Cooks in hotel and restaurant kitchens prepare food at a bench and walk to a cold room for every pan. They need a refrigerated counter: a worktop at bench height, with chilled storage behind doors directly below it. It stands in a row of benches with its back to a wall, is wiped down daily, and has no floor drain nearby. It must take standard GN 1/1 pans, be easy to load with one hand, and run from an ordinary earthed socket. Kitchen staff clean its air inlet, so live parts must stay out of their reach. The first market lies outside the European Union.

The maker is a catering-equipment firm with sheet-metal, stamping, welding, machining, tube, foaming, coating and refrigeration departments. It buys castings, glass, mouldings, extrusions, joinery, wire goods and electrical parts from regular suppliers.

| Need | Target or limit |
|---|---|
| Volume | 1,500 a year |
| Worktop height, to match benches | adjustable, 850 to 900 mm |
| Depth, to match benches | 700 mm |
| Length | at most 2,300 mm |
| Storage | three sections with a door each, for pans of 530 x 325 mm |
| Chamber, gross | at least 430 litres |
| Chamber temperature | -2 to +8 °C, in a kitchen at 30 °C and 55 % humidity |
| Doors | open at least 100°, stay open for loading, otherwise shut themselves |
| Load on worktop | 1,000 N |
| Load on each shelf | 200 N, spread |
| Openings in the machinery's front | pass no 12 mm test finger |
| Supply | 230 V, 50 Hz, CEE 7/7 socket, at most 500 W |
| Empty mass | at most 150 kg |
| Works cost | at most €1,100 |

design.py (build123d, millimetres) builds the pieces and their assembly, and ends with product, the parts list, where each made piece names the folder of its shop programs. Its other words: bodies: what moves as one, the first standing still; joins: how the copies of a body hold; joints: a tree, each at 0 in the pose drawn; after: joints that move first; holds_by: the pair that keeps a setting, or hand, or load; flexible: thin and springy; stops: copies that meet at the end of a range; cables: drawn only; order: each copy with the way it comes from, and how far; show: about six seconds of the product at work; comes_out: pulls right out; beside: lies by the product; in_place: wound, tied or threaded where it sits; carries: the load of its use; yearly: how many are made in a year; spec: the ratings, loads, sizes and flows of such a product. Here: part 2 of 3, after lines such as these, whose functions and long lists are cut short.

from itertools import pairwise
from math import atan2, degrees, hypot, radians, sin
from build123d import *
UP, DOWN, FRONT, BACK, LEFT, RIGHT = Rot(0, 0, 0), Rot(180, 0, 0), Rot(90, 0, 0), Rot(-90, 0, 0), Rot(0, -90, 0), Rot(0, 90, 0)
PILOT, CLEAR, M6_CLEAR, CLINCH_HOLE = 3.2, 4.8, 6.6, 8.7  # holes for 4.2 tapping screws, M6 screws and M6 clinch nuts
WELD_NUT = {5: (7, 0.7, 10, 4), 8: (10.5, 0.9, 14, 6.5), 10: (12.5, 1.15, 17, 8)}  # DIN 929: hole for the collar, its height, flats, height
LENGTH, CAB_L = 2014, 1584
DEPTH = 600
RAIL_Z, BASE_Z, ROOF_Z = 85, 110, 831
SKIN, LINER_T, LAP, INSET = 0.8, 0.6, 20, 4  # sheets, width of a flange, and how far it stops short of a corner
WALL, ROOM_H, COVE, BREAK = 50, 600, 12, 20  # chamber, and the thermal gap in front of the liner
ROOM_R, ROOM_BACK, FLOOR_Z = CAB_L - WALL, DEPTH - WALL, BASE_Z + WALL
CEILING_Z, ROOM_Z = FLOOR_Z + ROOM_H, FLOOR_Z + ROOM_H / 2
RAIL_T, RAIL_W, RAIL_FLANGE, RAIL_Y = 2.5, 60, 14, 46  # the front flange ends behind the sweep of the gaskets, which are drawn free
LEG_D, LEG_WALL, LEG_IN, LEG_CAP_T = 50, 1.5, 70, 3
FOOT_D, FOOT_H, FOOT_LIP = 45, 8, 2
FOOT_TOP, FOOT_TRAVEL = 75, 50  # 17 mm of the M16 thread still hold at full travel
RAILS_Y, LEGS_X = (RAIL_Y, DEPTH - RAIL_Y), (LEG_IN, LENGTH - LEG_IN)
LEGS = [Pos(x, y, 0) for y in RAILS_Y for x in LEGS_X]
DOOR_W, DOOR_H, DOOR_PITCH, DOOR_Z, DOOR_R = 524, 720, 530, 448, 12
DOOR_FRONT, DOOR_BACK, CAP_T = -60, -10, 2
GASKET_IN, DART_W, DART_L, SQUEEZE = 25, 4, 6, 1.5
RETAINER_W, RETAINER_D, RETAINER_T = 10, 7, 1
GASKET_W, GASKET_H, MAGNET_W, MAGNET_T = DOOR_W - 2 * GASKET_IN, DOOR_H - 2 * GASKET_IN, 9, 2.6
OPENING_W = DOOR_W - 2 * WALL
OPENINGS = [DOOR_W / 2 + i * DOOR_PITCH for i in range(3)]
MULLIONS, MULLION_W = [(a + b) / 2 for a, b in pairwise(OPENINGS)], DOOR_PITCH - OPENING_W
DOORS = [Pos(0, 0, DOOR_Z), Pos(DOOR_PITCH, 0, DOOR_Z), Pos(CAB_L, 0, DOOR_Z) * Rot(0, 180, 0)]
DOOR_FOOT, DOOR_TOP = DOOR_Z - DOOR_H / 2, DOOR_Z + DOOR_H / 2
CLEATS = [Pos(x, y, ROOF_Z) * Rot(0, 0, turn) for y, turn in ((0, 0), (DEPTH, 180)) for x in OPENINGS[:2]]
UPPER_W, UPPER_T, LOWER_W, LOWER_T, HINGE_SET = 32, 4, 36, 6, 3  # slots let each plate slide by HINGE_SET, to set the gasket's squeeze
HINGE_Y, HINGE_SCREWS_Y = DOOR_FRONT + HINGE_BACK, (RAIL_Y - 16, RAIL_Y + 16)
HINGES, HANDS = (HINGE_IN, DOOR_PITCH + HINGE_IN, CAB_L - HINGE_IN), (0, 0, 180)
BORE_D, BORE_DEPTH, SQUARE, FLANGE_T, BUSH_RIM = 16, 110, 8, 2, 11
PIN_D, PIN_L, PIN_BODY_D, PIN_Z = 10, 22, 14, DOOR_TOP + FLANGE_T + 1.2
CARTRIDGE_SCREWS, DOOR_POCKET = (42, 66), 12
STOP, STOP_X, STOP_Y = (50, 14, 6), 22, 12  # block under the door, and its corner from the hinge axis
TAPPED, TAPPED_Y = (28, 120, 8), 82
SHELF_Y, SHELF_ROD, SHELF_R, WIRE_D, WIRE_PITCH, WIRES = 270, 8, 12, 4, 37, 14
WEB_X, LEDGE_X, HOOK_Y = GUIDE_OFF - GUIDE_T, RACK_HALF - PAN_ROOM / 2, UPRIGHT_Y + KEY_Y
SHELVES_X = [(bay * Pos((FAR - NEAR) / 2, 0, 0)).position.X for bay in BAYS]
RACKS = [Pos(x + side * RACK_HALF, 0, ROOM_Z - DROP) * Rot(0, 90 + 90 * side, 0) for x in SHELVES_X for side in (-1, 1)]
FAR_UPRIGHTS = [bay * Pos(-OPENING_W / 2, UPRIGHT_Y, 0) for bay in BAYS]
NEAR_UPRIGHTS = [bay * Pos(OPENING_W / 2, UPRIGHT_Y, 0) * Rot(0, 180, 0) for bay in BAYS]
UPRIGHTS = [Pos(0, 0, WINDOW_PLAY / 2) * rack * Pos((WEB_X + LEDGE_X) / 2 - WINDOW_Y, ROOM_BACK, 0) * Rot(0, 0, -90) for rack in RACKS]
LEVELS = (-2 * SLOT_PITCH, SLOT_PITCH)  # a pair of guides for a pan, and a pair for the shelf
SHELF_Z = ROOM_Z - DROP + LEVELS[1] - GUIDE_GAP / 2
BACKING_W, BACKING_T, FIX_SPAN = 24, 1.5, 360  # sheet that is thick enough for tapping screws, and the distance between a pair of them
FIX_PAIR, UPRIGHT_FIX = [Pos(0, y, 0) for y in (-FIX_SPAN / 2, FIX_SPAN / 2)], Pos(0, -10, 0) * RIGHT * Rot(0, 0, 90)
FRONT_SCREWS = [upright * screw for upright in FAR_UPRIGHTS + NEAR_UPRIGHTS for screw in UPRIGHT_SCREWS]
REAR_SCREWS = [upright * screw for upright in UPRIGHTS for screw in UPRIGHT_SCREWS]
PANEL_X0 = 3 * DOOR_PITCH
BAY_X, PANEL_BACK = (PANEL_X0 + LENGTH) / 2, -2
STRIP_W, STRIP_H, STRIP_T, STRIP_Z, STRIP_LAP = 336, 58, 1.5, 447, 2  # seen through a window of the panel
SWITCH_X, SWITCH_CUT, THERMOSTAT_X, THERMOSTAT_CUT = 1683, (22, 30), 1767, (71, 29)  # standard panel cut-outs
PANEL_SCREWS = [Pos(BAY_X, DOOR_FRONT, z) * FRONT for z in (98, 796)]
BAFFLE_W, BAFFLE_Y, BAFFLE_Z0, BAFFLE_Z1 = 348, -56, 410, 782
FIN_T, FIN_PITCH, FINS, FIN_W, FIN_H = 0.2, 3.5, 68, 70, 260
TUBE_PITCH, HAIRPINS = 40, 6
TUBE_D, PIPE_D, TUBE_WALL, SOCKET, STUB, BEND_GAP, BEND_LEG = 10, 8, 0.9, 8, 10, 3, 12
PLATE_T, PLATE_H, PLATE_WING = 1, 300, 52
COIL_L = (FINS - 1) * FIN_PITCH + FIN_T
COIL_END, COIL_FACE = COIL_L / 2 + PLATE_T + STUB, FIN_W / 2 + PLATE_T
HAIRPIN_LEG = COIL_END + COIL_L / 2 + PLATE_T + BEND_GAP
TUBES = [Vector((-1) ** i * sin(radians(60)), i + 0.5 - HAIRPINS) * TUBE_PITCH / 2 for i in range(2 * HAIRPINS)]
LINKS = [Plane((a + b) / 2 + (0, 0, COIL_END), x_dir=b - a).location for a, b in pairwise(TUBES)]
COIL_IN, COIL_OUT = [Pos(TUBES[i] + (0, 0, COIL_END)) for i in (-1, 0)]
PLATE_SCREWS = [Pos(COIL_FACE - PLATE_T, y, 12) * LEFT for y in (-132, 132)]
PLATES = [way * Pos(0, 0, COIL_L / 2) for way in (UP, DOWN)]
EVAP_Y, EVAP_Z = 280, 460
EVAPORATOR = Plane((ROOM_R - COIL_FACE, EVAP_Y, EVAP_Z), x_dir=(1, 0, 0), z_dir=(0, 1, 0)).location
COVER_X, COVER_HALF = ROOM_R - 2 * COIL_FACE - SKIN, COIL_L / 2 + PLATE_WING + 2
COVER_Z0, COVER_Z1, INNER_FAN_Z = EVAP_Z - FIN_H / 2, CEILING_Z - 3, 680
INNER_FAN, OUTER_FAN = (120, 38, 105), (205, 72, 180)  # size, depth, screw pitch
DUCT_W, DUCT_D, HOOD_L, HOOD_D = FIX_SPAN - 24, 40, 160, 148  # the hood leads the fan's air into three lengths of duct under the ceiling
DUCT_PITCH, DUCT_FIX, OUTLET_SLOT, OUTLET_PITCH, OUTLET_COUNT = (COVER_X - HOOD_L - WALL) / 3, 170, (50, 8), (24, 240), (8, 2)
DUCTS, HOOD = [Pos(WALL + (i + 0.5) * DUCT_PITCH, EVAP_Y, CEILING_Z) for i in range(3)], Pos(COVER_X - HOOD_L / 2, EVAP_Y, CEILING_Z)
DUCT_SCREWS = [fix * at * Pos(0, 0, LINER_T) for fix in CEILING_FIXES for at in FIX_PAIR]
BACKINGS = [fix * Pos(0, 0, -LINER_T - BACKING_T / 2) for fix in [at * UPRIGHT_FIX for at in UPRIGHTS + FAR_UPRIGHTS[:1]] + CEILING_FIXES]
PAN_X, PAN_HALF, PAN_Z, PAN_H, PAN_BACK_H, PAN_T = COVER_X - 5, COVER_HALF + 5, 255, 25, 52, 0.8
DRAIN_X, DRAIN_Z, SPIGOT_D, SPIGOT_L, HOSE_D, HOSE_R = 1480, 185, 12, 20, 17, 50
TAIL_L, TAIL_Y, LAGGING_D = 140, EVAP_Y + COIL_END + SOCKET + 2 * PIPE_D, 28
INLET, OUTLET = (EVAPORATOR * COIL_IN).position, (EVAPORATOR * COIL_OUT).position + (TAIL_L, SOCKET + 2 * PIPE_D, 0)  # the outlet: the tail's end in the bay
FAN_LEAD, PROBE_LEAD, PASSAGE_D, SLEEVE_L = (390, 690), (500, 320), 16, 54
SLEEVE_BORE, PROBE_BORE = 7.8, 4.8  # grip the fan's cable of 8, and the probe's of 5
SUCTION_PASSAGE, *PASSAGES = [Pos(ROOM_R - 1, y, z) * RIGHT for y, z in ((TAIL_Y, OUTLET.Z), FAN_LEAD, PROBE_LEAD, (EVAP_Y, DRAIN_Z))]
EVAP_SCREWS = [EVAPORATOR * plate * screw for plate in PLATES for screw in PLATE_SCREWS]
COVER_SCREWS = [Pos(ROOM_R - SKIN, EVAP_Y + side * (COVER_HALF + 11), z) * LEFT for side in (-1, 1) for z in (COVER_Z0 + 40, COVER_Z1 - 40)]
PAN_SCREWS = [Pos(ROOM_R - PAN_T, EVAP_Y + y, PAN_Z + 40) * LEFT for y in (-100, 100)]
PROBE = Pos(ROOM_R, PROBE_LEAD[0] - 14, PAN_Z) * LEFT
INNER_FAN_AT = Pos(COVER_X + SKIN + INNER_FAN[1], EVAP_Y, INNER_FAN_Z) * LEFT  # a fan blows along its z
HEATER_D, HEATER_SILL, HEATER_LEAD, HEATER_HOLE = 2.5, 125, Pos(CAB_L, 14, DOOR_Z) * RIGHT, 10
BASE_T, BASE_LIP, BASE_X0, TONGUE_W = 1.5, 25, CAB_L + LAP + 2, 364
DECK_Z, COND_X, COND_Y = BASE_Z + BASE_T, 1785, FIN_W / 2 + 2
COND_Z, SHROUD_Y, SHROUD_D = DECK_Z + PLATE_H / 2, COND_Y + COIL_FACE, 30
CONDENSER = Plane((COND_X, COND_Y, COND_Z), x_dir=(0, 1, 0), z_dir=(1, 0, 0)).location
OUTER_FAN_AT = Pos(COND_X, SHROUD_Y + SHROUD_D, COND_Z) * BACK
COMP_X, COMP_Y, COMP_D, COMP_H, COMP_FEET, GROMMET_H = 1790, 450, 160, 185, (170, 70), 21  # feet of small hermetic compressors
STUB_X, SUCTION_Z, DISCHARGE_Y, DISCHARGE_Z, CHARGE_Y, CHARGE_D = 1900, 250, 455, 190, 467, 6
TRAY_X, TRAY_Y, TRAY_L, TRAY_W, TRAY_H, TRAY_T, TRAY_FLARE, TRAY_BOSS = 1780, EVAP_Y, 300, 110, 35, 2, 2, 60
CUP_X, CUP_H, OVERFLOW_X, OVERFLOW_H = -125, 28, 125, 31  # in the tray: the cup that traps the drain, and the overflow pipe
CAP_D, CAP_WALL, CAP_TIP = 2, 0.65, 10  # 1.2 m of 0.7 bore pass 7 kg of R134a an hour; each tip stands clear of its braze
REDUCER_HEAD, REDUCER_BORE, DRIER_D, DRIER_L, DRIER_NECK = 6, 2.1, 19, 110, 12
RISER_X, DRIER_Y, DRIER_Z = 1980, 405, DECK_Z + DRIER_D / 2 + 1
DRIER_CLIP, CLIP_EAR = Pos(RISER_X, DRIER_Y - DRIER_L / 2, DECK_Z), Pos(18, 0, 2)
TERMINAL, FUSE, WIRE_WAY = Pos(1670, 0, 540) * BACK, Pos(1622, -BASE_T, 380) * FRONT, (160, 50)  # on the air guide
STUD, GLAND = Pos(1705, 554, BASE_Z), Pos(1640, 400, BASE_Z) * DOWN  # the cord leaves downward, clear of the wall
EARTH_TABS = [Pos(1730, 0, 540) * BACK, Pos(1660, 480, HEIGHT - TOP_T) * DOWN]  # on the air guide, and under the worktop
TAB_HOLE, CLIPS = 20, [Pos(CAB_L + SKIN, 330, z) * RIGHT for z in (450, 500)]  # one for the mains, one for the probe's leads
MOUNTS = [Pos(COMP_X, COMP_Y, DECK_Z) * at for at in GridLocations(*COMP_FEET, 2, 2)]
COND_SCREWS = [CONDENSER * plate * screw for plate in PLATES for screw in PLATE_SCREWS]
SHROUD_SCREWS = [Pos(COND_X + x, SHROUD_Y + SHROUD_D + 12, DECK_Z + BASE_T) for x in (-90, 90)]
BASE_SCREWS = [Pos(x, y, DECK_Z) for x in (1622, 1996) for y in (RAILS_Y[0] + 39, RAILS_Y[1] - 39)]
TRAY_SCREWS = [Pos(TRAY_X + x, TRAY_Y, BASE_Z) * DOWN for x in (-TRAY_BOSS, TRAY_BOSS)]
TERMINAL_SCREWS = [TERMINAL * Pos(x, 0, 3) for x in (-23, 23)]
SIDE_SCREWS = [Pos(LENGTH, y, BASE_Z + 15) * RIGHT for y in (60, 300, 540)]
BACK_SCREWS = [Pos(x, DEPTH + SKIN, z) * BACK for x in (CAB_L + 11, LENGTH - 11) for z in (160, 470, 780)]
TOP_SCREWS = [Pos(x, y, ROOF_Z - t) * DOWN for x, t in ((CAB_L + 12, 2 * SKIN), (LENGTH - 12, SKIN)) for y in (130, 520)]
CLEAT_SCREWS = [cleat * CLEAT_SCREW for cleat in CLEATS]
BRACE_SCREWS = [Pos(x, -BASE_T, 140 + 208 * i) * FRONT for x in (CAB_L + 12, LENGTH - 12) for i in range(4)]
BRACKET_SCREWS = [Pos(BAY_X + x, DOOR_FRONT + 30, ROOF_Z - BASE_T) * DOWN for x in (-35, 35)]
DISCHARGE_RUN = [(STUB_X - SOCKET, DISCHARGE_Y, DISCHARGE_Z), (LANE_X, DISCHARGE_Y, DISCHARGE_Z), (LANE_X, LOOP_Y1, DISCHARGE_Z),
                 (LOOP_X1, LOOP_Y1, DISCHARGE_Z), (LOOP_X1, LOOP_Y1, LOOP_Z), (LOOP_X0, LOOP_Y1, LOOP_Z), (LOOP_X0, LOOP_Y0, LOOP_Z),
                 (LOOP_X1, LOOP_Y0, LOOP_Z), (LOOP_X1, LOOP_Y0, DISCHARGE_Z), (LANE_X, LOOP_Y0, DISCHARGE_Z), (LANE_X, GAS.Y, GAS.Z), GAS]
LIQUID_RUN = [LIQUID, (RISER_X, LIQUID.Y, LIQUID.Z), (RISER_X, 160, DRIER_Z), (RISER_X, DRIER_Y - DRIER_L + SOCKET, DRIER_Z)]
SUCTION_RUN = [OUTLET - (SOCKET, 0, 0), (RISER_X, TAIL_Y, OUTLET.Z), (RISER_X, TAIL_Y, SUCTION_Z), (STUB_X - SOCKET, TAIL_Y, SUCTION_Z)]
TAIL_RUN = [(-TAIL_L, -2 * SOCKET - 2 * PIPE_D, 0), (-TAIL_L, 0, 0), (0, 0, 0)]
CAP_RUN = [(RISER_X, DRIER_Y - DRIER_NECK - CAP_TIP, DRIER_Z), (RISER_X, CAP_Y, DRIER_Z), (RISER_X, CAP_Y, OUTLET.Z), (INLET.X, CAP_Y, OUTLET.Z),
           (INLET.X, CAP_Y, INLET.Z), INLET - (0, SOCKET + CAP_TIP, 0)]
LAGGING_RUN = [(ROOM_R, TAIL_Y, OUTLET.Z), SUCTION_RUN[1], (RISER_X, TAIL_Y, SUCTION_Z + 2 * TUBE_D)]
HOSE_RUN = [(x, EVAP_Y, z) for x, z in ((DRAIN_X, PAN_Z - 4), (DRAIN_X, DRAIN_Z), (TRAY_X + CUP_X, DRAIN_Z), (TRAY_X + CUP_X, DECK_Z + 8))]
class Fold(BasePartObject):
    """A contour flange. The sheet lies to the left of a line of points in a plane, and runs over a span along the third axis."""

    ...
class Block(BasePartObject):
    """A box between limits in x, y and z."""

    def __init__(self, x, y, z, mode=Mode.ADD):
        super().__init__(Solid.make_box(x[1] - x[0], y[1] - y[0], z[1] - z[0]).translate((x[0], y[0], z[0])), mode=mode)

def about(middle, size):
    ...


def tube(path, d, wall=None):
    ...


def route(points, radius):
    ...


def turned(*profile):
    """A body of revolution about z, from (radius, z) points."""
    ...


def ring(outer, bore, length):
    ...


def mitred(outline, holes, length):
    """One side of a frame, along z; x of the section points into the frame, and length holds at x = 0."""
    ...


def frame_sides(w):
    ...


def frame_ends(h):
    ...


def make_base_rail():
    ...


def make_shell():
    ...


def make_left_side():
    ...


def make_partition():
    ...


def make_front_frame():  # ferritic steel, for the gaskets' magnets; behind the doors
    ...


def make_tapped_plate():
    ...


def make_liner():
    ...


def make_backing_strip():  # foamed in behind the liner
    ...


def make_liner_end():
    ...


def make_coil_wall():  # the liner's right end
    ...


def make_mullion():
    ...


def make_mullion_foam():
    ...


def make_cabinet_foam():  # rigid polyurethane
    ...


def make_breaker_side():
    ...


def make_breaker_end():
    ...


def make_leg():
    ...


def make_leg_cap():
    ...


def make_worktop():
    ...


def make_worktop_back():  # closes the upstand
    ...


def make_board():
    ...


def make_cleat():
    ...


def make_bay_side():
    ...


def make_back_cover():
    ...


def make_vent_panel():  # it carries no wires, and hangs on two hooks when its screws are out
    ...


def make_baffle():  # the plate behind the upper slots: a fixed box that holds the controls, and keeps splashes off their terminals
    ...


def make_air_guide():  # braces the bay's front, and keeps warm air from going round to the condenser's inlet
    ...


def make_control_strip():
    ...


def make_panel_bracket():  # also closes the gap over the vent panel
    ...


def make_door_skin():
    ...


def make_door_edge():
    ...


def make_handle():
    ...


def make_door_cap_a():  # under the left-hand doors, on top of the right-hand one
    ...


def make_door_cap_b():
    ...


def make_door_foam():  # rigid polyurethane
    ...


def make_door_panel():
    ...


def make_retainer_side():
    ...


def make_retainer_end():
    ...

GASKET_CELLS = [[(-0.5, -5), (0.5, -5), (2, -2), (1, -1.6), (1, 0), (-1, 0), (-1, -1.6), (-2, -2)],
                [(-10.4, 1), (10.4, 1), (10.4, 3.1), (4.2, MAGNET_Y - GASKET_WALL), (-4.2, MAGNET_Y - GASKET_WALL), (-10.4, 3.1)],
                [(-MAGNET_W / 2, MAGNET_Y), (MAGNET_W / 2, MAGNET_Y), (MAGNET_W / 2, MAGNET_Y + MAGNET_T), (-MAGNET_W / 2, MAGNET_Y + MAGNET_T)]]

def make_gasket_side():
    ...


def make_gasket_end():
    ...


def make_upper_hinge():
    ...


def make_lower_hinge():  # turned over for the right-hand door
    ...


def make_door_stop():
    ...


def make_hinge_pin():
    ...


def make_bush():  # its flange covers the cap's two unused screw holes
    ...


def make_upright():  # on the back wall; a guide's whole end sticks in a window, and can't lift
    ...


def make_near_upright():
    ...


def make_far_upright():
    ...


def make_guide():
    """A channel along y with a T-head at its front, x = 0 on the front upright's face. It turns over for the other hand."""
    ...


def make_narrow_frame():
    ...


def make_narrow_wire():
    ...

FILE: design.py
# ---- Coils and pipes
def make_fin_pack():  # each fin's drawn collars sheathe the tubes, and space the next fin
    with BuildSketch() as fin:
        Rectangle(FIN_W, FIN_H)
    with BuildPart() as part:
        extrude([Pos(0, 0, i * FIN_PITCH) * fin.face() for i in range(FINS)], FIN_T)
        with Locations(TUBES):
            Cylinder(TUBE_D / 2 + FIN_T, COIL_L, align=(Align.CENTER, Align.CENTER, Align.MIN))
            Hole(TUBE_D / 2)
    return part.part

def coil_plate(side):
    """The wings keep the air from going round the bends."""
    half = PLATE_H / 2
    with BuildPart() as part:
        Fold(Plane.YZ, [(-half, PLATE_WING), (-half, 0), (half, 0), (half, PLATE_WING)], PLATE_T, (-FIN_W / 2, COIL_FACE - 3))
        Fold(Plane.XZ, [(-FIN_W / 2, 0), (COIL_FACE, 0), (COIL_FACE, LAP)], PLATE_T, about(0, PLATE_H - 6))
        with Locations([(at.X, side * at.Y) for at in TUBES]):
            Hole(TUBE_D / 2 + 0.05, 5)
        with Locations(PLATE_SCREWS):
            Hole(CLEAR / 2, 5)
    return part.part


def make_header_plate():
    return coil_plate(1)


def make_end_plate():
    return coil_plate(-1)


def u_tube(d, leg):
    r = TUBE_PITCH / 2
    with BuildLine(Plane.XZ) as line:
        Line((-r, 0), (-r, leg))
        ThreePointArc((-r, leg), (0, leg + r), (r, leg))
        Line((r, leg), (r, 0))
    return tube(line.wire(), d, TUBE_WALL)


def make_hairpin():
    return u_tube(TUBE_D, HAIRPIN_LEG)


def make_return_bend():
    return u_tube(PIPE_D, BEND_LEG)


def make_tail():
    return tube(route(TAIL_RUN, 2 * PIPE_D), PIPE_D, TUBE_WALL)


def make_discharge_pipe():
    return tube(route(DISCHARGE_RUN, 2 * PIPE_D), PIPE_D, TUBE_WALL)


def make_liquid_pipe():
    return tube(route(LIQUID_RUN, 2 * PIPE_D), PIPE_D, TUBE_WALL)


def make_suction_pipe():
    return tube(route(SUCTION_RUN, 2 * TUBE_D), TUBE_D, TUBE_WALL)


def make_capillary():
    return tube(route(CAP_RUN, 2 * TUBE_D), CAP_D, CAP_WALL)


REDUCER = [(PIPE_D / 2 - 0.5, -SOCKET), (PIPE_D / 2, 0.5 - SOCKET), (PIPE_D / 2, 0), (TUBE_D / 2, 0), (TUBE_D / 2, REDUCER_HEAD)]


def make_reducer():
    return turned((REDUCER_BORE / 2, -SOCKET), *REDUCER, (REDUCER_BORE / 2, REDUCER_HEAD))


def make_wall_sleeve():
    return ring(PASSAGE_D, SLEEVE_BORE, SLEEVE_L)


def make_probe_sleeve():
    return ring(PASSAGE_D, PROBE_BORE, SLEEVE_L)


# ---- Air and water
def fan_screws(fan, z=0):
    return [Pos(0, 0, z) * at for at in GridLocations(fan[2], fan[2], 2, 2)]


INNER_FAN_SCREWS = [INNER_FAN_AT * at for at in fan_screws(INNER_FAN, INNER_FAN[1] + SKIN)]


def make_coil_cover():
    front, back, wall = EVAP_Y - COVER_HALF, EVAP_Y + COVER_HALF, ROOM_R - SKIN
    with BuildPart() as part:
        Fold(Plane.XY, [(wall, back + LAP), (wall, back), (COVER_X, back), (COVER_X, front), (wall, front), (wall, front - LAP)], SKIN,
             (COVER_Z0, COVER_Z1))
        with Locations(INNER_FAN_AT * Pos(0, 0, INNER_FAN[1])):
            Hole(INNER_FAN[0] / 2 - 3, 5)
        with Locations(COVER_SCREWS + INNER_FAN_SCREWS):
            Hole(CLEAR / 2, 5)
    return part.part

def make_hood():  # also guards the fan
    half, t, leg, fall = DUCT_W / 2, LINER_T, 3, HOOD_D - DUCT_D
    floor, run = Pos(-HOOD_L / 2, 0, -DUCT_D) * Rot(0, degrees(atan2(fall, HOOD_L)), 0), hypot(HOOD_L, fall) - leg
    a, b = [(floor * Pos(x, 0, leg)).position for x in (0, run)]
    with BuildPart() as part:
        Fold(Plane.YZ, [(half, -leg), (half, -t), (half + LAP, -t)], t, (a.X, b.X))
        with BuildSketch(Plane.XZ.offset(-half)):
            Polygon((a.X, a.Z), (b.X, b.Z), (b.X, -leg), (a.X, -leg), align=None)
        extrude(amount=t)
        mirror(about=Plane.XZ)
        with Locations(floor):
            Fold(Plane.YZ, [(-half, leg), (-half, 0), (half, 0), (half, leg)], t, (0, run))
        with Locations(FIX_PAIR):
            Hole(CLEAR / 2, 5)
    return part.part


def make_duct():
    half, t = DUCT_W / 2, LINER_T
    with BuildPart() as part:
        Fold(Plane.YZ, [(-half - LAP, -t), (-half, -t), (-half, -DUCT_D), (half, -DUCT_D), (half, -t), (half + LAP, -t)], t, about(0, DUCT_PITCH - 1))
        with BuildSketch(Plane.XY.offset(-DUCT_D)):
            with GridLocations(*OUTLET_PITCH, *OUTLET_COUNT):
                SlotOverall(*OUTLET_SLOT, rotation=90)
        extrude(amount=t, mode=Mode.SUBTRACT)
        with GridLocations(2 * DUCT_FIX, FIX_SPAN, 2, 2):
            Hole(CLEAR / 2, 5)
    return part.part


def make_drip_pan():
    with BuildPart() as part:
        Fold(Plane.XZ, [(PAN_X, PAN_Z + PAN_H), (PAN_X, PAN_Z), (ROOM_R, PAN_Z), (ROOM_R, PAN_Z + PAN_BACK_H)], PAN_T, about(EVAP_Y, 2 * PAN_HALF))
        with Locations((DRAIN_X, EVAP_Y, PAN_Z)):
            Hole(SPIGOT_D / 2 + 0.05, 5)
        with Locations(PAN_SCREWS):
            Hole(CLEAR / 2, 5)
    return part.part


def make_pan_end():
    with BuildPart() as part:
        with BuildSketch(Plane.XZ) as end:
            Rectangle(ROOM_R - PAN_X, PAN_H, align=Align.MIN)
            fillet(end.vertices().group_by(Axis.Y)[0], 2 * PAN_T)
        extrude(amount=PAN_T / 2, both=True)
    return part.part


def make_spigot():
    return ring(SPIGOT_D, SPIGOT_D - 2, SPIGOT_L)

def make_shroud():  # its top flange roofs the whole coil
    half, front, back, top = COIL_L / 2, SHROUD_Y + BASE_T, SHROUD_Y + SHROUD_D, DECK_Z + PLATE_H
    left, right = COND_X - half, COND_X + half
    with BuildPart() as part:
        Fold(Plane.XY, [(right + LAP, front), (right, front), (right, back), (left, back), (left, front), (left - LAP, front)], BASE_T,
             (DECK_Z + INSET, top - INSET))
        Fold(Plane.YZ, [(back + LAP, DECK_Z + BASE_T), (back, DECK_Z + BASE_T), (back, top), (COND_Y - FIN_W / 2, top)], BASE_T, (left + INSET, right - INSET))
        with Locations(OUTER_FAN_AT):
            Hole(OUTER_FAN[0] / 2 - 3, 5)
        with Locations(COND_SCREWS + [OUTER_FAN_AT * screw for screw in fan_screws(OUTER_FAN)]):
            Hole(PILOT / 2, 5)
        with Locations(SHROUD_SCREWS):
            Hole(CLEAR / 2, 5)
    return part.part


def make_unit_base():
    right, front, lip = LENGTH - SKIN, DOOR_FRONT + SKIN, BASE_Z + BASE_LIP
    with BuildPart() as part:
        Fold(Plane.XZ, [(BASE_X0, lip), (BASE_X0, BASE_Z), (right, BASE_Z), (right, lip)], BASE_T, (INSET, DEPTH - INSET))
        Fold(Plane.YZ, [(DEPTH / 2, DECK_Z), (front, DECK_Z), (front, DOOR_FOOT)], BASE_T, about(BAY_X, TONGUE_W))
        Block((PANEL_X0 + 2, LENGTH - 2), (DOOR_FRONT + 10, PANEL_BACK), (BASE_Z, DECK_Z))  # closes the vent panel's underside
        for places, d in ((MOUNTS, CLINCH_HOLE), (BASE_SCREWS + TRAY_SCREWS, CLEAR), (SHROUD_SCREWS + SIDE_SCREWS + [DRIER_CLIP * CLIP_EAR], PILOT),
                          (STUD, 4), (GLAND, 16.5), (Pos(TRAY_X + OVERFLOW_X, TRAY_Y, DECK_Z), 20), (PANEL_SCREWS[0], WELD_NUT[8][0])):
            with Locations(places):
                Hole(d / 2, 6)
    return part.part


def tray_body(inset):
    with BuildPart() as part:
        for z, flare in ((inset, 0), (TRAY_H, TRAY_FLARE)):
            with BuildSketch(Plane.XY.offset(z)):
                RectangleRounded(TRAY_L + 2 * (flare - inset), TRAY_W + 2 * (flare - inset), 12 + flare - inset)
        loft()
        fillet(part.edges().group_by(Axis.Z)[0], 4 - inset)
    return part.part


def make_water_tray():
    with BuildPart() as part:
        add(tray_body(0))
        add(tray_body(TRAY_T), mode=Mode.SUBTRACT)
        with Locations((-TRAY_BOSS, 0), (TRAY_BOSS, 0)):
            Cone(4.7, 4.3, 16, align=(Align.CENTER, Align.CENTER, Align.MIN))
            Cone(PILOT / 2 + 0.1, PILOT / 2 - 0.05, 13, align=(Align.CENTER, Align.CENTER, Align.MIN), mode=Mode.SUBTRACT)
        with Locations((CUP_X, 0, TRAY_T)):  # the hose ends under water
            Cone(13.6, 13.2, CUP_H - TRAY_T, align=(Align.CENTER, Align.CENTER, Align.MIN))
            Cone(11.4, 11.8, CUP_H - TRAY_T, align=(Align.CENTER, Align.CENTER, Align.MIN), mode=Mode.SUBTRACT)
        with Locations((OVERFLOW_X, 0)):
            Cone(7, 6.5, OVERFLOW_H, align=(Align.CENTER, Align.CENTER, Align.MIN))
            Cone(5, 4.5, OVERFLOW_H, align=(Align.CENTER, Align.CENTER, Align.MIN), mode=Mode.SUBTRACT)
        fillet([e for e in part.edges().filter_by_position(Axis.Z, TRAY_T - 0.01, TRAY_T + 0.01) if e.is_closed], TRAY_T / 3)
    return part.part


# ---- Bought parts
def screw(d, length, head_d, head_h, sides=0):
    with BuildPart() as part:
        with BuildSketch():
            RegularPolygon(head_d / 2, sides, major_radius=False) if sides else Circle(head_d / 2)
        extrude(amount=head_h)
        if not sides:
            fillet(part.edges().sort_by(Axis.Z)[-1], 0.5 if head_h >= d else 0.8 * head_h)
        Cylinder(d / 2, length, align=(Align.CENTER, Align.CENTER, Align.MAX))
    return part.part


def nut(d, flats, height):
    with BuildPart() as part:
        with BuildSketch():
            RegularPolygon(flats / 2, 6, major_radius=False)
        extrude(amount=height)
        Hole(d / 2)
    return part.part


def weld_nut(d):
    hole, collar, flats, height = WELD_NUT[d]
    with BuildPart() as part:
        add(nut(d, flats, height))
        Cylinder(hole / 2 - 0.05, collar, align=(Align.CENTER, Align.CENTER, Align.MAX))
        Hole(d / 2)
    return part.part


def make_foot_insert():  # its ribs are drawn as the tube squeezes them
    r = LEG_D / 2 - LEG_WALL
    ribs = [point for z in (8, 15, 22) for point in ((r - 0.5, z), (r + 0.05, z), (r + 0.05, z + 2), (r - 0.5, z + 5))]
    return turned((8, 0), (LEG_D / 2, 0), (LEG_D / 2, FOOT_LIP), (r - 0.5, FOOT_LIP), *ribs, (r - 1, 28), (8, 28))


def make_foot():
    with BuildPart() as part:
        add(turned((0, 0), (FOOT_D / 2 - 2, 0), (FOOT_D / 2, 2), (FOOT_D / 2, FOOT_H), (8, FOOT_H), (8, FOOT_TOP), (0, FOOT_TOP)))
        Box(2 * FOOT_D, 41, 3 * FOOT_TOP, mode=Mode.INTERSECT)  # flats for a spanner
    return part.part


def make_cartridge():
    with BuildPart() as part:
        with BuildSketch():
            with Locations((CARTRIDGE_SCREWS[1] / 2, 0)):
                SlotCenterToCenter(CARTRIDGE_SCREWS[1], 22)
        extrude(amount=-FLANGE_T)
        Cylinder(BORE_D / 2 - 0.1, BORE_DEPTH - 2, align=(Align.CENTER, Align.CENTER, Align.MIN))
        Hole(5.05, 60)
        with Locations([(x, 0) for x in CARTRIDGE_SCREWS]):
            Hole(2.75, 5)
    return part.part


def make_cartridge_shaft():
    collar = RAIL_Z - DOOR_FOOT
    with BuildPart() as part:
        add(turned((0, collar), (8, collar), (8, -FLANGE_T), (5, -FLANGE_T), (5, 58), (0, 58)))
        Block(about(0, SQUARE), about(0, SQUARE), (collar - LOWER_T, collar))
    return part.part


def make_magnet(length):
    return mitred(GASKET_CELLS[-1], [], length)


def make_fan(fan, flange):
    size, depth, _ = fan
    with BuildPart() as part:
        with BuildSketch():
            RectangleRounded(size, size, 6)
        extrude(amount=flange)
        Cylinder(size / 2, depth, align=(Align.CENTER, Align.CENTER, Align.MIN))
        Hole(size / 2 - 3)
        with Locations((0, 0, depth - 2)):  # motor on four struts
            Box(size - 4, 6, 4)
            Box(6, size - 4, 4)
            Cylinder(size / 5, 4)
        with Locations((0, 0, depth / 2 + 3)):
            Cylinder(size / 8, depth - 6)
        with Locations(fan_screws(fan)):
            Hole(2.25, flange + 1)
    return part.part


def make_rotor(fan):
    size, depth, _ = fan
    with BuildPart() as part:
        with Locations((0, 0, depth / 2 - 1)):
            Cylinder(size / 5, depth - 7)
            with PolarLocations(0.31 * size, 5):
                Box(0.28 * size, 0.3 * size, 1.5, rotation=(-34, 0, 0))
        with Locations((0, 0, depth)):
            Hole(size / 8 + 0.1, depth - 6)
    return part.part


def make_compressor():
    foot, shell = DECK_Z + 14, DECK_Z + 17
    with BuildPart() as part:
        with Locations((COMP_X, COMP_Y, shell + COMP_H / 2)):
            Cylinder(COMP_D / 2, COMP_H)
            fillet(part.edges().filter_by(GeomType.CIRCLE), 50)
            Cylinder(COMP_D / 2 + 2, 6)
        Block(about(COMP_X, COMP_FEET[0] + 30), about(COMP_Y, COMP_FEET[1] + 30), (foot, shell))
        with Locations(MOUNTS):
            Hole(8, 20)
        Block((COMP_X - 120, COMP_X - 70), about(COMP_Y, 46), (170, 235))  # terminals, starting relay and cut-out
        for y, z, d in ((TAIL_Y, SUCTION_Z, TUBE_D), (DISCHARGE_Y, DISCHARGE_Z, PIPE_D), (CHARGE_Y, SUCTION_Z, CHARGE_D)):
            with Locations(Pos(STUB_X, y, z) * RIGHT):
                Cylinder(d / 2 + 1, 50, align=(Align.CENTER, Align.CENTER, Align.MAX))
                Hole(d / 2 + 0.1, 30)
    return part.part


def make_charging_valve():
    r = CHARGE_D / 2
    return turned((r - 0.8, 0), (r, 0), (r, 60), (5.5, 60), (5.5, 85), (0, 85), (0, 65), (r - 0.8, 65))


def make_grommet():
    return turned((3.1, 0), (15, 0), (15, 14), (8, 14), (8, 17), (10, 17), (9, GROMMET_H), (3.1, GROMMET_H))


def make_drier():
    inlet, outlet = PIPE_D / 2 + 0.1, REDUCER_BORE / 2
    return turned((outlet, 0), (2, 0), (2, 10), (DRIER_D / 2, 22), (DRIER_D / 2, 88), (5, 98), (5, DRIER_L),
                  (inlet, DRIER_L), (inlet, 20), (outlet, DRIER_NECK))


def make_drier_clip():
    with BuildPart() as part:
        Block((0, CLIP_EAR.position.X + 7), about(0, 12), (0, CLIP_EAR.position.Z))
        with Locations(Pos(0, 0, DRIER_Z - DECK_Z) * FRONT):
            Cylinder(DRIER_Z - DECK_Z, 12)
            Hole(DRIER_D / 2)
        with Locations(CLIP_EAR):
            Hole(CLEAR / 2)
    return part.part


def make_frame_heater():  # behind the front frame, along the gaskets
    left, right, head, low = GASKET_IN, CAB_L - GASKET_IN, DOOR_TOP - GASKET_IN, HEATER_SILL + 15
    loops = [(x + side * (MULLION_W / 2 - GASKET_IN), z) for x in MULLIONS[::-1] for side, z in ((1, head), (1, low), (-1, low), (-1, head))]
    run = [(right, DOOR_Z + 30), (right, head), *loops, (left, head), (left, HEATER_SILL), (right, HEATER_SILL), (right, DOOR_Z - 30)]
    leads = [[HEATER_LEAD.position + (x, 0, side * (HEATER_D / 2 + 0.1)) for x in (16, -GASKET_IN)[::side]] for side in (1, -1)]
    return tube(route([*leads[0], *[(x, SKIN + HEATER_D / 2, z) for x, z in run], *leads[1]], 10), HEATER_D)


def make_heater_grommet():
    r = HEATER_HOLE / 2
    return turned((2.6, -2), (r - 0.5, -2), (r + 0.6, 0), (r, 0), (r, SKIN), (r + 2, SKIN), (r + 2, SKIN + 2), (2.6, SKIN + 2))


def panel_unit(cut, bezel, depth):
    """A unit that clips into a cut-out of the control strip; its face is toward +z."""
    grip = STRIP_T + SKIN
    with BuildPart() as part:
        with BuildSketch():
            RectangleRounded(*bezel, 1.5)
        extrude(amount=2.5)
        Box(cut[0] - 0.4, cut[1] - 0.4, depth, align=(Align.CENTER, Align.CENTER, Align.MAX))
        with BuildSketch(Plane.YZ):  # clips
            Polygon((-cut[1] / 2 - 0.6, -grip), (1 - cut[1] / 2, -grip - 8), (cut[1] / 2 - 1, -grip - 8), (cut[1] / 2 + 0.6, -grip), align=None)
        extrude(amount=4, both=True)
    return part.part


def make_switch():
    with BuildPart() as part:
        add(panel_unit(SWITCH_CUT, (28, 33), 24))
        Block(about(0, 19.4), about(0, 27), (-6, 3), Mode.SUBTRACT)
        Cylinder(1.5, 20, rotation=(0, 90, 0))
    return part.part


def make_rocker():
    with BuildPart() as part:
        with BuildSketch(Plane.YZ):
            Polygon((-12, -2.5), (12, -2.5), (12, 3.5), (0, 4), (-12, 7.5), align=None)
            Circle(1.55, mode=Mode.SUBTRACT)
        extrude(amount=9.5, both=True)
    return part.part


def make_thermostat():
    with BuildPart() as part:
        add(panel_unit(THERMOSTAT_CUT, (76, 34), 60))
        Block(about(0, 64), about(0, 20), (2, 3), Mode.SUBTRACT)  # display
    return part.part


def make_probe():
    with BuildPart() as part:
        Block(about(0, 10), (-6, 14), (0, 1))
        with Locations((0, 14, 3)):
            Cylinder(3, 30, rotation=(0, 90, 0))
        Hole(CLEAR / 2, 2)
    return part.part


def make_terminal_block():
    with BuildPart() as part:
        Block(about(0, 58), about(0, 20), (0, 3))
        Block(about(0, 32), about(0, 20), (0, 18))
        with Locations((-23, 0), (23, 0)):
            Hole(CLEAR / 2)
    return part.part


def make_fuse_holder():
    return turned((0, -32), (5, -32), (5, -12), (6, -12), (6, 0), (7.5, 0), (7.5, 3), (6, 10), (0, 10))


def make_earth_tab():  # blade 6.3 x 0.8
    with BuildPart() as part:
        Block(about(0, 8), about(0, 16), (0, 0.8))
        Block(about(0, 6.3), about(0, 0.8), (0, 10))
    return part.part


def make_cable_clip():
    with BuildPart() as part:
        Block(about(0, 25), about(0, 25), (0, 3))
        with Locations(Pos(0, 0, 13) * FRONT):
            Cylinder(11.5, 5)
            Hole(10, 5)
    return part.part


def make_gland():
    return turned((4, -8), (8, -8), (8, 0), (10.5, 0), (10.5, 19), (7.6, 25), (4, 25))


def make_plug():  # CEE 7/7
    with BuildPart() as part:
        add(turned((0, 0), (7, 0), (9, 22), (18.5, 34), (18.5, 52), (0, 52)))
        with Locations((-9.5, 0, 61), (9.5, 0, 61)):
            Cylinder(2.4, 20)
    return part.part


COILS = (EVAPORATOR, CONDENSER)
DOOR_BACKS = [door * Pos(DOOR_W / 2, DOOR_BACK, 0) for door in DOORS]
GASKETS = [Pos(0, RETAINER_T, 0) * back for back in DOOR_BACKS]
CARTRIDGES = [Pos(x, HINGE_Y, DOOR_FOOT) * Rot(0, 0, hand) for x, hand in zip(HINGES, HANDS)]
SHELVES_AT = [Pos(x, SHELF_Y, SHELF_Z + SHELF_ROD / 2) for x in SHELVES_X]
WIRES_AT = [Pos(0, 0, (SHELF_ROD + WIRE_D) / 2) * at for at in GridLocations(0, WIRE_PITCH, 1, WIRES)]
FACE_Y = BAFFLE_Y - STRIP_T
PLUG = (1760, 760, 18.5)

if __name__ == "__main__":
    rail, leg, leg_cap, tapped, mullion, mullion_foam = make_base_rail(), make_leg(), make_leg_cap(), make_tapped_plate(), make_mullion(), make_mullion_foam()
    breaker_side, breaker_end, gasket_side, gasket_end = make_breaker_side(), make_breaker_end(), make_gasket_side(), make_gasket_end()
    skin, edge, handle, cap_a, cap_b = make_door_skin(), make_door_edge(), make_handle(), make_door_cap_a(), make_door_cap_b()
    door_foam, door_panel, bush, pin = make_door_foam(), make_door_panel(), make_bush(), make_hinge_pin()
    upper_hinge, lower_hinge, cartridge, shaft = make_upper_hinge(), make_lower_hinge(), make_cartridge(), make_cartridge_shaft()
    rear_upright, near_upright, far_upright, guide = make_upright(), make_near_upright(), make_far_upright(), make_guide()
    narrow_frame, narrow_wire, retainer_side, retainer_end = make_narrow_frame(), make_narrow_wire(), make_retainer_side(), make_retainer_end()

    fin_pack, header_plate, end_plate, hairpin = make_fin_pack(), make_header_plate(), make_end_plate(), make_hairpin()
    return_bend, duct, backing, pan_end, stop = make_return_bend(), make_duct(), make_backing_strip(), make_pan_end(), make_door_stop()
    cleat, clip, grommet, insert, foot = make_cleat(), make_cable_clip(), make_grommet(), make_foot_insert(), make_foot()
    long_magnet, short_magnet = make_magnet(GASKET_H), make_magnet(GASKET_W)
    short_screw, long_screw, upper_screw, lower_screw = screw(4.2, 9.5, 8, 3.4), screw(4.2, 13, 8, 3.4), screw(6, 12, 10.5, 3.3), screw(6, 16, 10.5, 3.3)
    leg_bolt, mount_bolt, panel_screw = screw(10, 20, 16, 6.4, 6), screw(6, 30, 10, 4, 6), screw(8, 12, 14, 4.4)
    cartridge_screw, fan_screw, lock_nut, earth_tab = screw(5, 10, 8.5, 5), screw(4, 45, 8, 3.1), nut(4, 7, 5), make_earth_tab()
    base_screw, back_screw, back_nut = screw(4, 12, 8, 3.1), screw(4, 8, 8, 3.1), turned((2, 0), (7.5, 0), (7.5, 1), (3, 1), (3, 5), (2, 5))
    leg_nut, panel_nut, door_nut, washer = weld_nut(10), weld_nut(8), weld_nut(5), ring(18, 6.4, 1.6)
    clinch_nut = turned((3, -0.9), (CLINCH_HOLE / 2, -0.9), (CLINCH_HOLE / 2, 0), (5.5, 0), (5.5, 4), (3, 4))
    assembly = Compound(children=[
        *[Pos(0, y, 0) * rail for y in RAILS_Y],  # Base rail
        *[at * Pos(0, 0, RAIL_Z + RAIL_T) * leg_nut for at in LEGS],  # Leg nut
        *[Pos(x, y, RAIL_Z + RAIL_T) * clinch_nut for x in HINGES for y in HINGE_SCREWS_Y],  # Hinge nut
        Location() * make_shell(),  # Shell-1
        Location() * make_left_side(),  # Left side-1
        Location() * make_partition(),  # Partition-1
        Location() * make_front_frame(),  # Front frame-1
        *[Pos(x, TAPPED_Y, ROOF_Z - SKIN - TAPPED[2] / 2) * tapped for x in HINGES],  # Tapped plate
        Location() * make_liner(),  # Liner-1
        *[at * backing for at in BACKINGS],  # Backing strip
        Location() * make_liner_end(),  # Liner end-1

        Location() * make_coil_wall(),  # Coil wall-1
        *[Pos(x, 0, ROOM_Z) * mullion for x in MULLIONS],  # Mullion
        *[Pos(x, 0, ROOM_Z) * mullion_foam for x in MULLIONS],  # Mullion foam
        Location() * make_cabinet_foam(),  # Cabinet foam-1
        Location() * make_frame_heater(),  # Frame heater-1
        HEATER_LEAD * make_heater_grommet(),  # Heater grommet-1
        *[Pos(x, 0, ROOM_Z) * at * breaker_side for x in OPENINGS for at in frame_sides(OPENING_W)],  # Breaker side
        *[Pos(x, 0, ROOM_Z) * at * breaker_end for x in OPENINGS for at in frame_ends(ROOM_H)],  # Breaker end
        *[at * Pos(0, 0, FOOT_H + FOOT_LIP) * leg for at in LEGS],  # Leg
        *[at * Pos(0, 0, RAIL_Z - LEG_CAP_T) * leg_cap for at in LEGS],  # Leg cap
        *[at * Pos(0, 0, RAIL_Z - LEG_CAP_T) * DOWN * leg_bolt for at in LEGS],  # Leg bolt
        *[at * Pos(0, 0, FOOT_H) * insert for at in LEGS],  # Foot insert
        *[at * foot for at in LEGS],  # Foot
        Location() * make_worktop(),  # Worktop-1
        Location() * make_worktop_back(),  # Worktop back-1
        Location() * make_board(),  # Board-1
        *[at * cleat for at in CLEATS],  # Cleat
        *[at * long_screw for at in TOP_SCREWS + CLEAT_SCREWS],  # Top screw
        Location() * make_bay_side(),  # Bay side-1
        *[at * short_screw for at in SIDE_SCREWS],  # Side screw
        Location() * make_back_cover(),  # Back cover-1
        *[at * Pos(0, 0, -(3 if i < 3 else 2) * SKIN) * DOWN * back_nut for i, at in enumerate(BACK_SCREWS)],  # Back nut
        *[at * back_screw for at in BACK_SCREWS],  # Back screw
        Location() * make_vent_panel(),  # Vent panel-1
        Location() * make_baffle(),  # Baffle-1
        Location() * make_air_guide(),  # Air guide-1
        *[at * Pos(0, 0, -BASE_T - (2 if i < 4 else 1) * SKIN) * DOWN * back_nut for i, at in enumerate(BRACE_SCREWS)],  # Brace nut
        *[at * back_screw for at in BRACE_SCREWS],  # Brace screw
        *[at * earth_tab for at in EARTH_TABS],  # Earth tab
        Location() * make_control_strip(),  # Control strip-1
        Pos(SWITCH_X, FACE_Y, STRIP_Z) * FRONT * make_switch(),  # Switch-1
        Pos(SWITCH_X, FACE_Y, STRIP_Z) * FRONT * make_rocker(),  # Rocker-1
        Pos(THERMOSTAT_X, FACE_Y, STRIP_Z) * FRONT * make_thermostat(),  # Thermostat-1
        Location() * make_panel_bracket(),  # Panel bracket-1
        *[at * long_screw for at in BRACKET_SCREWS],  # Bracket screw
        *[at * Pos(0, 0, -SKIN - BASE_T) * DOWN * panel_nut for at in PANEL_SCREWS],  # Panel nut
        *[at * panel_screw for at in PANEL_SCREWS],  # Panel screw
        *[at * skin for at in DOORS],  # Door skin
        *[at * edge for at in DOORS],  # Door edge
        *[at * handle for at in DOORS],  # Handle
        *[at * cap_a for at in DOORS],  # Door cap A
        *[at * cap_b for at in DOORS],  # Door cap B
        *[at * door_foam for at in DOORS],  # Door foam
        *[at * door_panel for at in DOORS],  # Door panel
        *[door * at * retainer_side for door in DOOR_BACKS for at in frame_sides(GASKET_W)],  # Retainer side
        *[door * at * retainer_end for door in DOOR_BACKS for at in frame_ends(GASKET_H)],  # Retainer end
        *[door * at * gasket_side for door in GASKETS for at in frame_sides(GASKET_W)],  # Gasket side
        *[door * at * gasket_end for door in GASKETS for at in frame_ends(GASKET_H)],  # Gasket end
        *[door * at * long_magnet for door in GASKETS for at in frame_sides(GASKET_W)],  # Long magnet
        *[door * at * short_magnet for door in GASKETS for at in frame_ends(GASKET_H)],  # Short magnet
        *[at * Pos(0, 0, DOOR_H) * bush for at in CARTRIDGES],  # Bush
        *[at * Pos(x, 0, CAP_T) * door_nut for at in CARTRIDGES for x in CARTRIDGE_SCREWS],  # Cartridge nut
        *[Pos(0, STOP_Y + STOP[1] / 2, 0) * at * Pos(STOP_X + STOP[0] / 2, 0, 0) * stop for at in CARTRIDGES],  # Door stop
        *[at * cartridge for at in CARTRIDGES],  # Cartridge
        *[at * shaft for at in CARTRIDGES],  # Cartridge shaft
        *[at * Pos(x, 0, -FLANGE_T) * DOWN * cartridge_screw for at in CARTRIDGES for x in CARTRIDGE_SCREWS],  # Cartridge screw
        *[Pos(x, HINGE_Y, ROOF_Z) * upper_hinge for x in HINGES],  # Upper hinge
        *[Pos(x, HINGE_Y, PIN_Z) * pin for x in HINGES],  # Hinge pin
        *[Pos(x, y, ROOF_Z + UPPER_T) * upper_screw for x in HINGES for y in HINGE_SCREWS_Y],  # Upper screw
        *[Pos(x, HINGE_Y, RAIL_Z - LOWER_T / 2) * Rot(0, hand, 0) * lower_hinge for x, hand in zip(HINGES, HANDS)],  # Lower hinge
        *[Pos(x, y, RAIL_Z - LOWER_T) * DOWN * lower_screw for x in HINGES for y in HINGE_SCREWS_Y],  # Lower screw
        *[at * rear_upright for at in UPRIGHTS],  # Upright
        *[at * near_upright for at in NEAR_UPRIGHTS],  # Near upright
        *[at * far_upright for at in FAR_UPRIGHTS],  # Far upright
        *[at * short_screw for at in FRONT_SCREWS + REAR_SCREWS],  # Upright screw
        *[Pos(0, HOOK_Y, z) * rack * guide for rack in RACKS for z in LEVELS],  # Guide
        *[at * narrow_frame for at in SHELVES_AT],  # Narrow frame
        *[shelf * at * narrow_wire for shelf in SHELVES_AT for at in WIRES_AT],  # Narrow wire
        *[coil * Pos(0, 0, -COIL_L / 2) * fin_pack for coil in COILS],  # Fin pack
        *[coil * PLATES[0] * header_plate for coil in COILS],  # Header plate
        *[coil * PLATES[1] * end_plate for coil in COILS],  # End plate
        *[coil * at * DOWN * hairpin for coil in COILS for at in LINKS[::2]],  # Hairpin
        *[coil * at * Pos(0, 0, -SOCKET) * return_bend for coil in COILS for at in LINKS[1::2]],  # Return bend
        *[at * short_screw for at in EVAP_SCREWS + COND_SCREWS],  # Coil screw
        Pos(OUTLET) * make_tail(),  # Tail-1
        PASSAGES[0] * make_wall_sleeve(),  # Wall sleeve-1
        PASSAGES[1] * make_probe_sleeve(),  # Probe sleeve-1
        HOOD * make_hood(),  # Hood-1
        *[at * duct for at in DUCTS],  # Duct
        *[at * short_screw for at in DUCT_SCREWS],  # Duct screw
        Location() * make_coil_cover(),  # Coil cover-1
        *[at * short_screw for at in COVER_SCREWS],  # Cover screw
        INNER_FAN_AT * make_fan(INNER_FAN, INNER_FAN[1]),  # Inner fan-1
        INNER_FAN_AT * make_rotor(INNER_FAN),  # Inner rotor-1
        *[at * fan_screw for at in INNER_FAN_SCREWS],  # Inner fan screw
        *[INNER_FAN_AT * at * DOWN * lock_nut for at in fan_screws(INNER_FAN)],  # Inner fan nut
        Location() * make_drip_pan(),  # Drip pan-1
        *[Pos(PAN_X, EVAP_Y + side * (PAN_HALF + PAN_T / 2), PAN_Z) * pan_end for side in (-1, 1)],  # Pan end
        Pos(DRAIN_X, EVAP_Y, PAN_Z + PAN_T - SPIGOT_L) * make_spigot(),  # Spigot-1
        *[at * short_screw for at in PAN_SCREWS],  # Pan screw
        Location() * tube(route(HOSE_RUN, HOSE_R), HOSE_D, 3),  # Drain hose-1
        PROBE * make_probe(),  # Probe-1
        PROBE * Pos(0, 0, 1) * short_screw,  # Probe screw-1
        Location() * make_unit_base(),  # Unit base-1
        *[at * base_screw for at in BASE_SCREWS],  # Base screw
        *[at * Pos(0, 0, -BASE_T - RAIL_T) * DOWN * lock_nut for at in BASE_SCREWS],  # Base nut
        Location() * make_shroud(),  # Shroud-1
        *[at * short_screw for at in SHROUD_SCREWS],  # Shroud screw
        OUTER_FAN_AT * make_fan(OUTER_FAN, 4),  # Condenser fan-1
        OUTER_FAN_AT * make_rotor(OUTER_FAN),  # Condenser rotor-1
        *[OUTER_FAN_AT * at * short_screw for at in fan_screws(OUTER_FAN, 4)],  # Condenser fan screw
        Location() * make_compressor(),  # Compressor-1
        *[at * grommet for at in MOUNTS],  # Grommet
        *[at * Pos(0, 0, -BASE_T) * DOWN * clinch_nut for at in MOUNTS],  # Mount nut
        *[at * Pos(0, 0, GROMMET_H) * washer for at in MOUNTS],  # Mount washer
        *[at * Pos(0, 0, GROMMET_H + 1.6) * mount_bolt for at in MOUNTS],  # Mount bolt
        Pos(TRAY_X, TRAY_Y, DECK_Z) * make_water_tray(),  # Water tray-1
        *[at * long_screw for at in TRAY_SCREWS],  # Tray screw
        Location() * make_discharge_pipe(),  # Discharge pipe-1
        Location() * make_liquid_pipe(),  # Liquid pipe-1
        Pos(RISER_X, DRIER_Y, DRIER_Z) * FRONT * make_drier(),  # Drier-1
        DRIER_CLIP * make_drier_clip(),  # Drier clip-1
        DRIER_CLIP * CLIP_EAR * short_screw,  # Clip screw-1
        Location() * make_capillary(),  # Capillary-1
        EVAPORATOR * COIL_IN * make_reducer(),  # Reducer-1
        Location() * make_suction_pipe(),  # Suction pipe-1
        Pos(STUB_X - SOCKET, CHARGE_Y, SUCTION_Z) * RIGHT * make_charging_valve(),  # Charging valve-1
        Location() * tube(route(LAGGING_RUN, 2 * TUBE_D), LAGGING_D, (LAGGING_D - TUBE_D) / 2),  # Lagging-1
        *[at * clip for at in CLIPS],  # Cable clip
        FUSE * make_fuse_holder(),  # Fuse holder-1
        FUSE * Pos(0, 0, -BASE_T) * DOWN * nut(12, 15, 4),  # Fuse nut-1
        TERMINAL * make_terminal_block(),  # Terminal block-1
        *[at * short_screw for at in TERMINAL_SCREWS],  # Terminal screw

        STUD * turned((0, 0), (2, 0), (2, 12), (0, 12)),  # Earth stud-1
        STUD * Pos(0, 0, BASE_T) * ring(8, 4.3, 0.5),  # Earth washer-1
        STUD * Pos(0, 0, BASE_T + 0.5) * nut(4, 7, 3.2),  # Earth nut-1
        GLAND * make_gland(),  # Gland-1
        GLAND * Pos(0, 0, -BASE_T) * DOWN * nut(16, 22, 5),  # Gland nut-1
        Pos(*PLUG) * RIGHT * make_plug(),  # Plug-1
    ])


def n(piece, *numbers):
    """Names of copies: n("Leg", 2) is Leg-2, n("Leg", 1, 4) is Leg-1 to Leg-4."""
    return [f"{piece}-{i}" for i in range(numbers[0], numbers[-1] + 1)]


def nth(piece, count, i):
    """The count copies that belong to door, shelf or coil number i."""
    return n(piece, count * (i - 1) + 1, count * i)


def join(these, those, how):
    return [[a, b, how] for a in these for b in those]


def pair(these, those, how):
    return [[a, b, how] for a, b in zip(these, those)]


def put(copies, way=None, travel=40):
    return {"put": copies, "from": way, "travel": travel} if way else {"put": copies}


def group(name, *steps):
    return {"group": name, "steps": list(steps)}


def wire(colour, *points, d=2.5):
    ways = [(Vector(b) - Vector(a)).normalized() for a, b in zip([points[0], *points], [*points[1:], points[-1]])]
    return {"d": d, "finish": f"{colour} plastic", "through": [["cabinet", list(p), list(way)] for p, way in zip(points, ways)]}


def made(material, finish, *names):
    return {name: {"folder": name.lower().replace(" ", "_"), "material": material, "finish": finish} for name in names}


def bought(what, *names, **more):
    return {name: {"bought": what, **more} for name in names}


def thread(male, d, pitch, z0, z1):
    return [{"male": male, "d": d, "pitch": pitch, "from": [0, 0, z0], "to": [0, 0, z1]}]


ABOVE, BELOW, AHEAD, BEHIND, FROM_LEFT, FROM_RIGHT = [0, 0, 1], [0, 0, -1], [0, -1, 0], [0, 1, 0], [-1, 0, 0], [1, 0, 0]
STAINLESS, GALVANISED, THREE = "stainless steel 304", "galvanised steel DX51D", (1, 2, 3)
CLOSER = "self-closing door cartridge 16 x 110, 3 N m, square shaft 8, holds open past 90 degrees"
ADJUSTER = "adjustable foot M16 with ribbed insert for tube 50 x 1.5, steel thread"

FUSE_HOLDER = "panel fuse holder 5 x 20, 250 V, with fuse T 6.3 A"
ROCKER, FAN_120, FAN_200 = "rocker switch, two-pole, 250 V 16 A, lit red", "axial fan 120 x 38, 230 V 18 W", "axial fan 200 x 72, 230 V 35 W"
DOOR_PARTS = {"Door skin": 1, "Door edge": 1, "Handle": 1, "Door cap A": 1, "Door cap B": 1, "Door foam": 1, "Door panel": 1, "Retainer side": 2,
              "Retainer end": 2, "Gasket side": 2, "Gasket end": 2, "Long magnet": 2, "Short magnet": 2, "Bush": 1, "Door stop": 1, "Cartridge": 1,
              "Cartridge nut": 2, "Cartridge screw": 2}
SHELF_PARTS = [n("Narrow frame", i) + nth("Narrow wire", WIRES, i) for i in THREE]
FRONT_UPRIGHTS = [f"{kind} upright-{i}" for i in THREE for kind in ("Far", "Near")[::1 if i < 3 else -1]]  # from left to right


def door_joins(i):
    caps, sheets = n("Door cap A", i) + n("Door cap B", i), n("Door skin", i) + n("Door edge", i)
    gaskets, retainers = [nth(f"{piece} side", 2, i) + nth(f"{piece} end", 2, i) for piece in ("Gasket", "Retainer")]
    return [*join(caps, sheets, "weld"), *join(nth("Cartridge nut", 2, i) + n("Door stop", i), [caps[i == 3]], "weld"),
            # the foam bonds to all that lies in its jig; the handle's laps are taped, and the bush is bedded in sealant
            *join(n("Door foam", i), caps + sheets + retainers + n("Handle", i) + n("Door panel", i) + n("Bush", i), "glue"),
            *join(n("Handle", i), sheets, "glue"), *join(n("Bush", i), [caps[i < 3]], "glue"),
            # the gasket's mitres are welded on a hot plate
            *join(gaskets[:2], gaskets[2:], "weld"), *pair(gaskets, retainers, "snap")]


def door_steps(i):  # the foam is injected through the bush's hole
    lower, upper = (n("Door cap A", i) + n("Door cap B", i))[::1 if i < 3 else -1]
    sides, ends = nth("Gasket side", 2, i), nth("Gasket end", 2, i)
    return [group(f"gasket {i}", put(sides), put(nth("Long magnet", 2, i), ABOVE, DOOR_H),
                  *[step for end, magnet, way in zip(ends, nth("Short magnet", 2, i), (ABOVE, BELOW)[::1 if i < 3 else -1])
                    for step in (put([end], way), put([magnet], FROM_LEFT, DOOR_W))]),
            group(f"door {i}", put(n("Door skin", i)), put([lower], BELOW), put(nth("Cartridge nut", 2, i), ABOVE), put(n("Door stop", i), BELOW),
                  put([upper], ABOVE), put(n("Door edge", i), FROM_RIGHT if i < 3 else FROM_LEFT), put(n("Handle", i), ABOVE, DOOR_H),
                  put(n("Door panel", i), BEHIND), put(nth("Retainer side", 2, i), BEHIND), put(nth("Retainer end", 2, i), BEHIND),
                  {"put": n("Door foam", i), "in_place": "poured"}, put([f"@gasket {i}"], BEHIND), put(n("Bush", i), ABOVE),
                  put(n("Cartridge", i) + n("Cartridge shaft", i), BELOW, 120), put(nth("Cartridge screw", 2, i), BELOW)),
            {"put": [f"@door {i}"], "path": [[0, 0, -PIN_L], [0, -100, 0]]}, put(n("Lower hinge", i), BELOW), put(nth("Lower screw", 2, i), BELOW)]


def coil_tubes(i):
    """Hairpins and return bends by turns, from the coil's outlet to its inlet."""
    hairpins, bends = nth("Hairpin", HAIRPINS, i), nth("Return bend", HAIRPINS - 1, i)
    return [tube for both in zip(hairpins, bends) for tube in both] + hairpins[-1:]
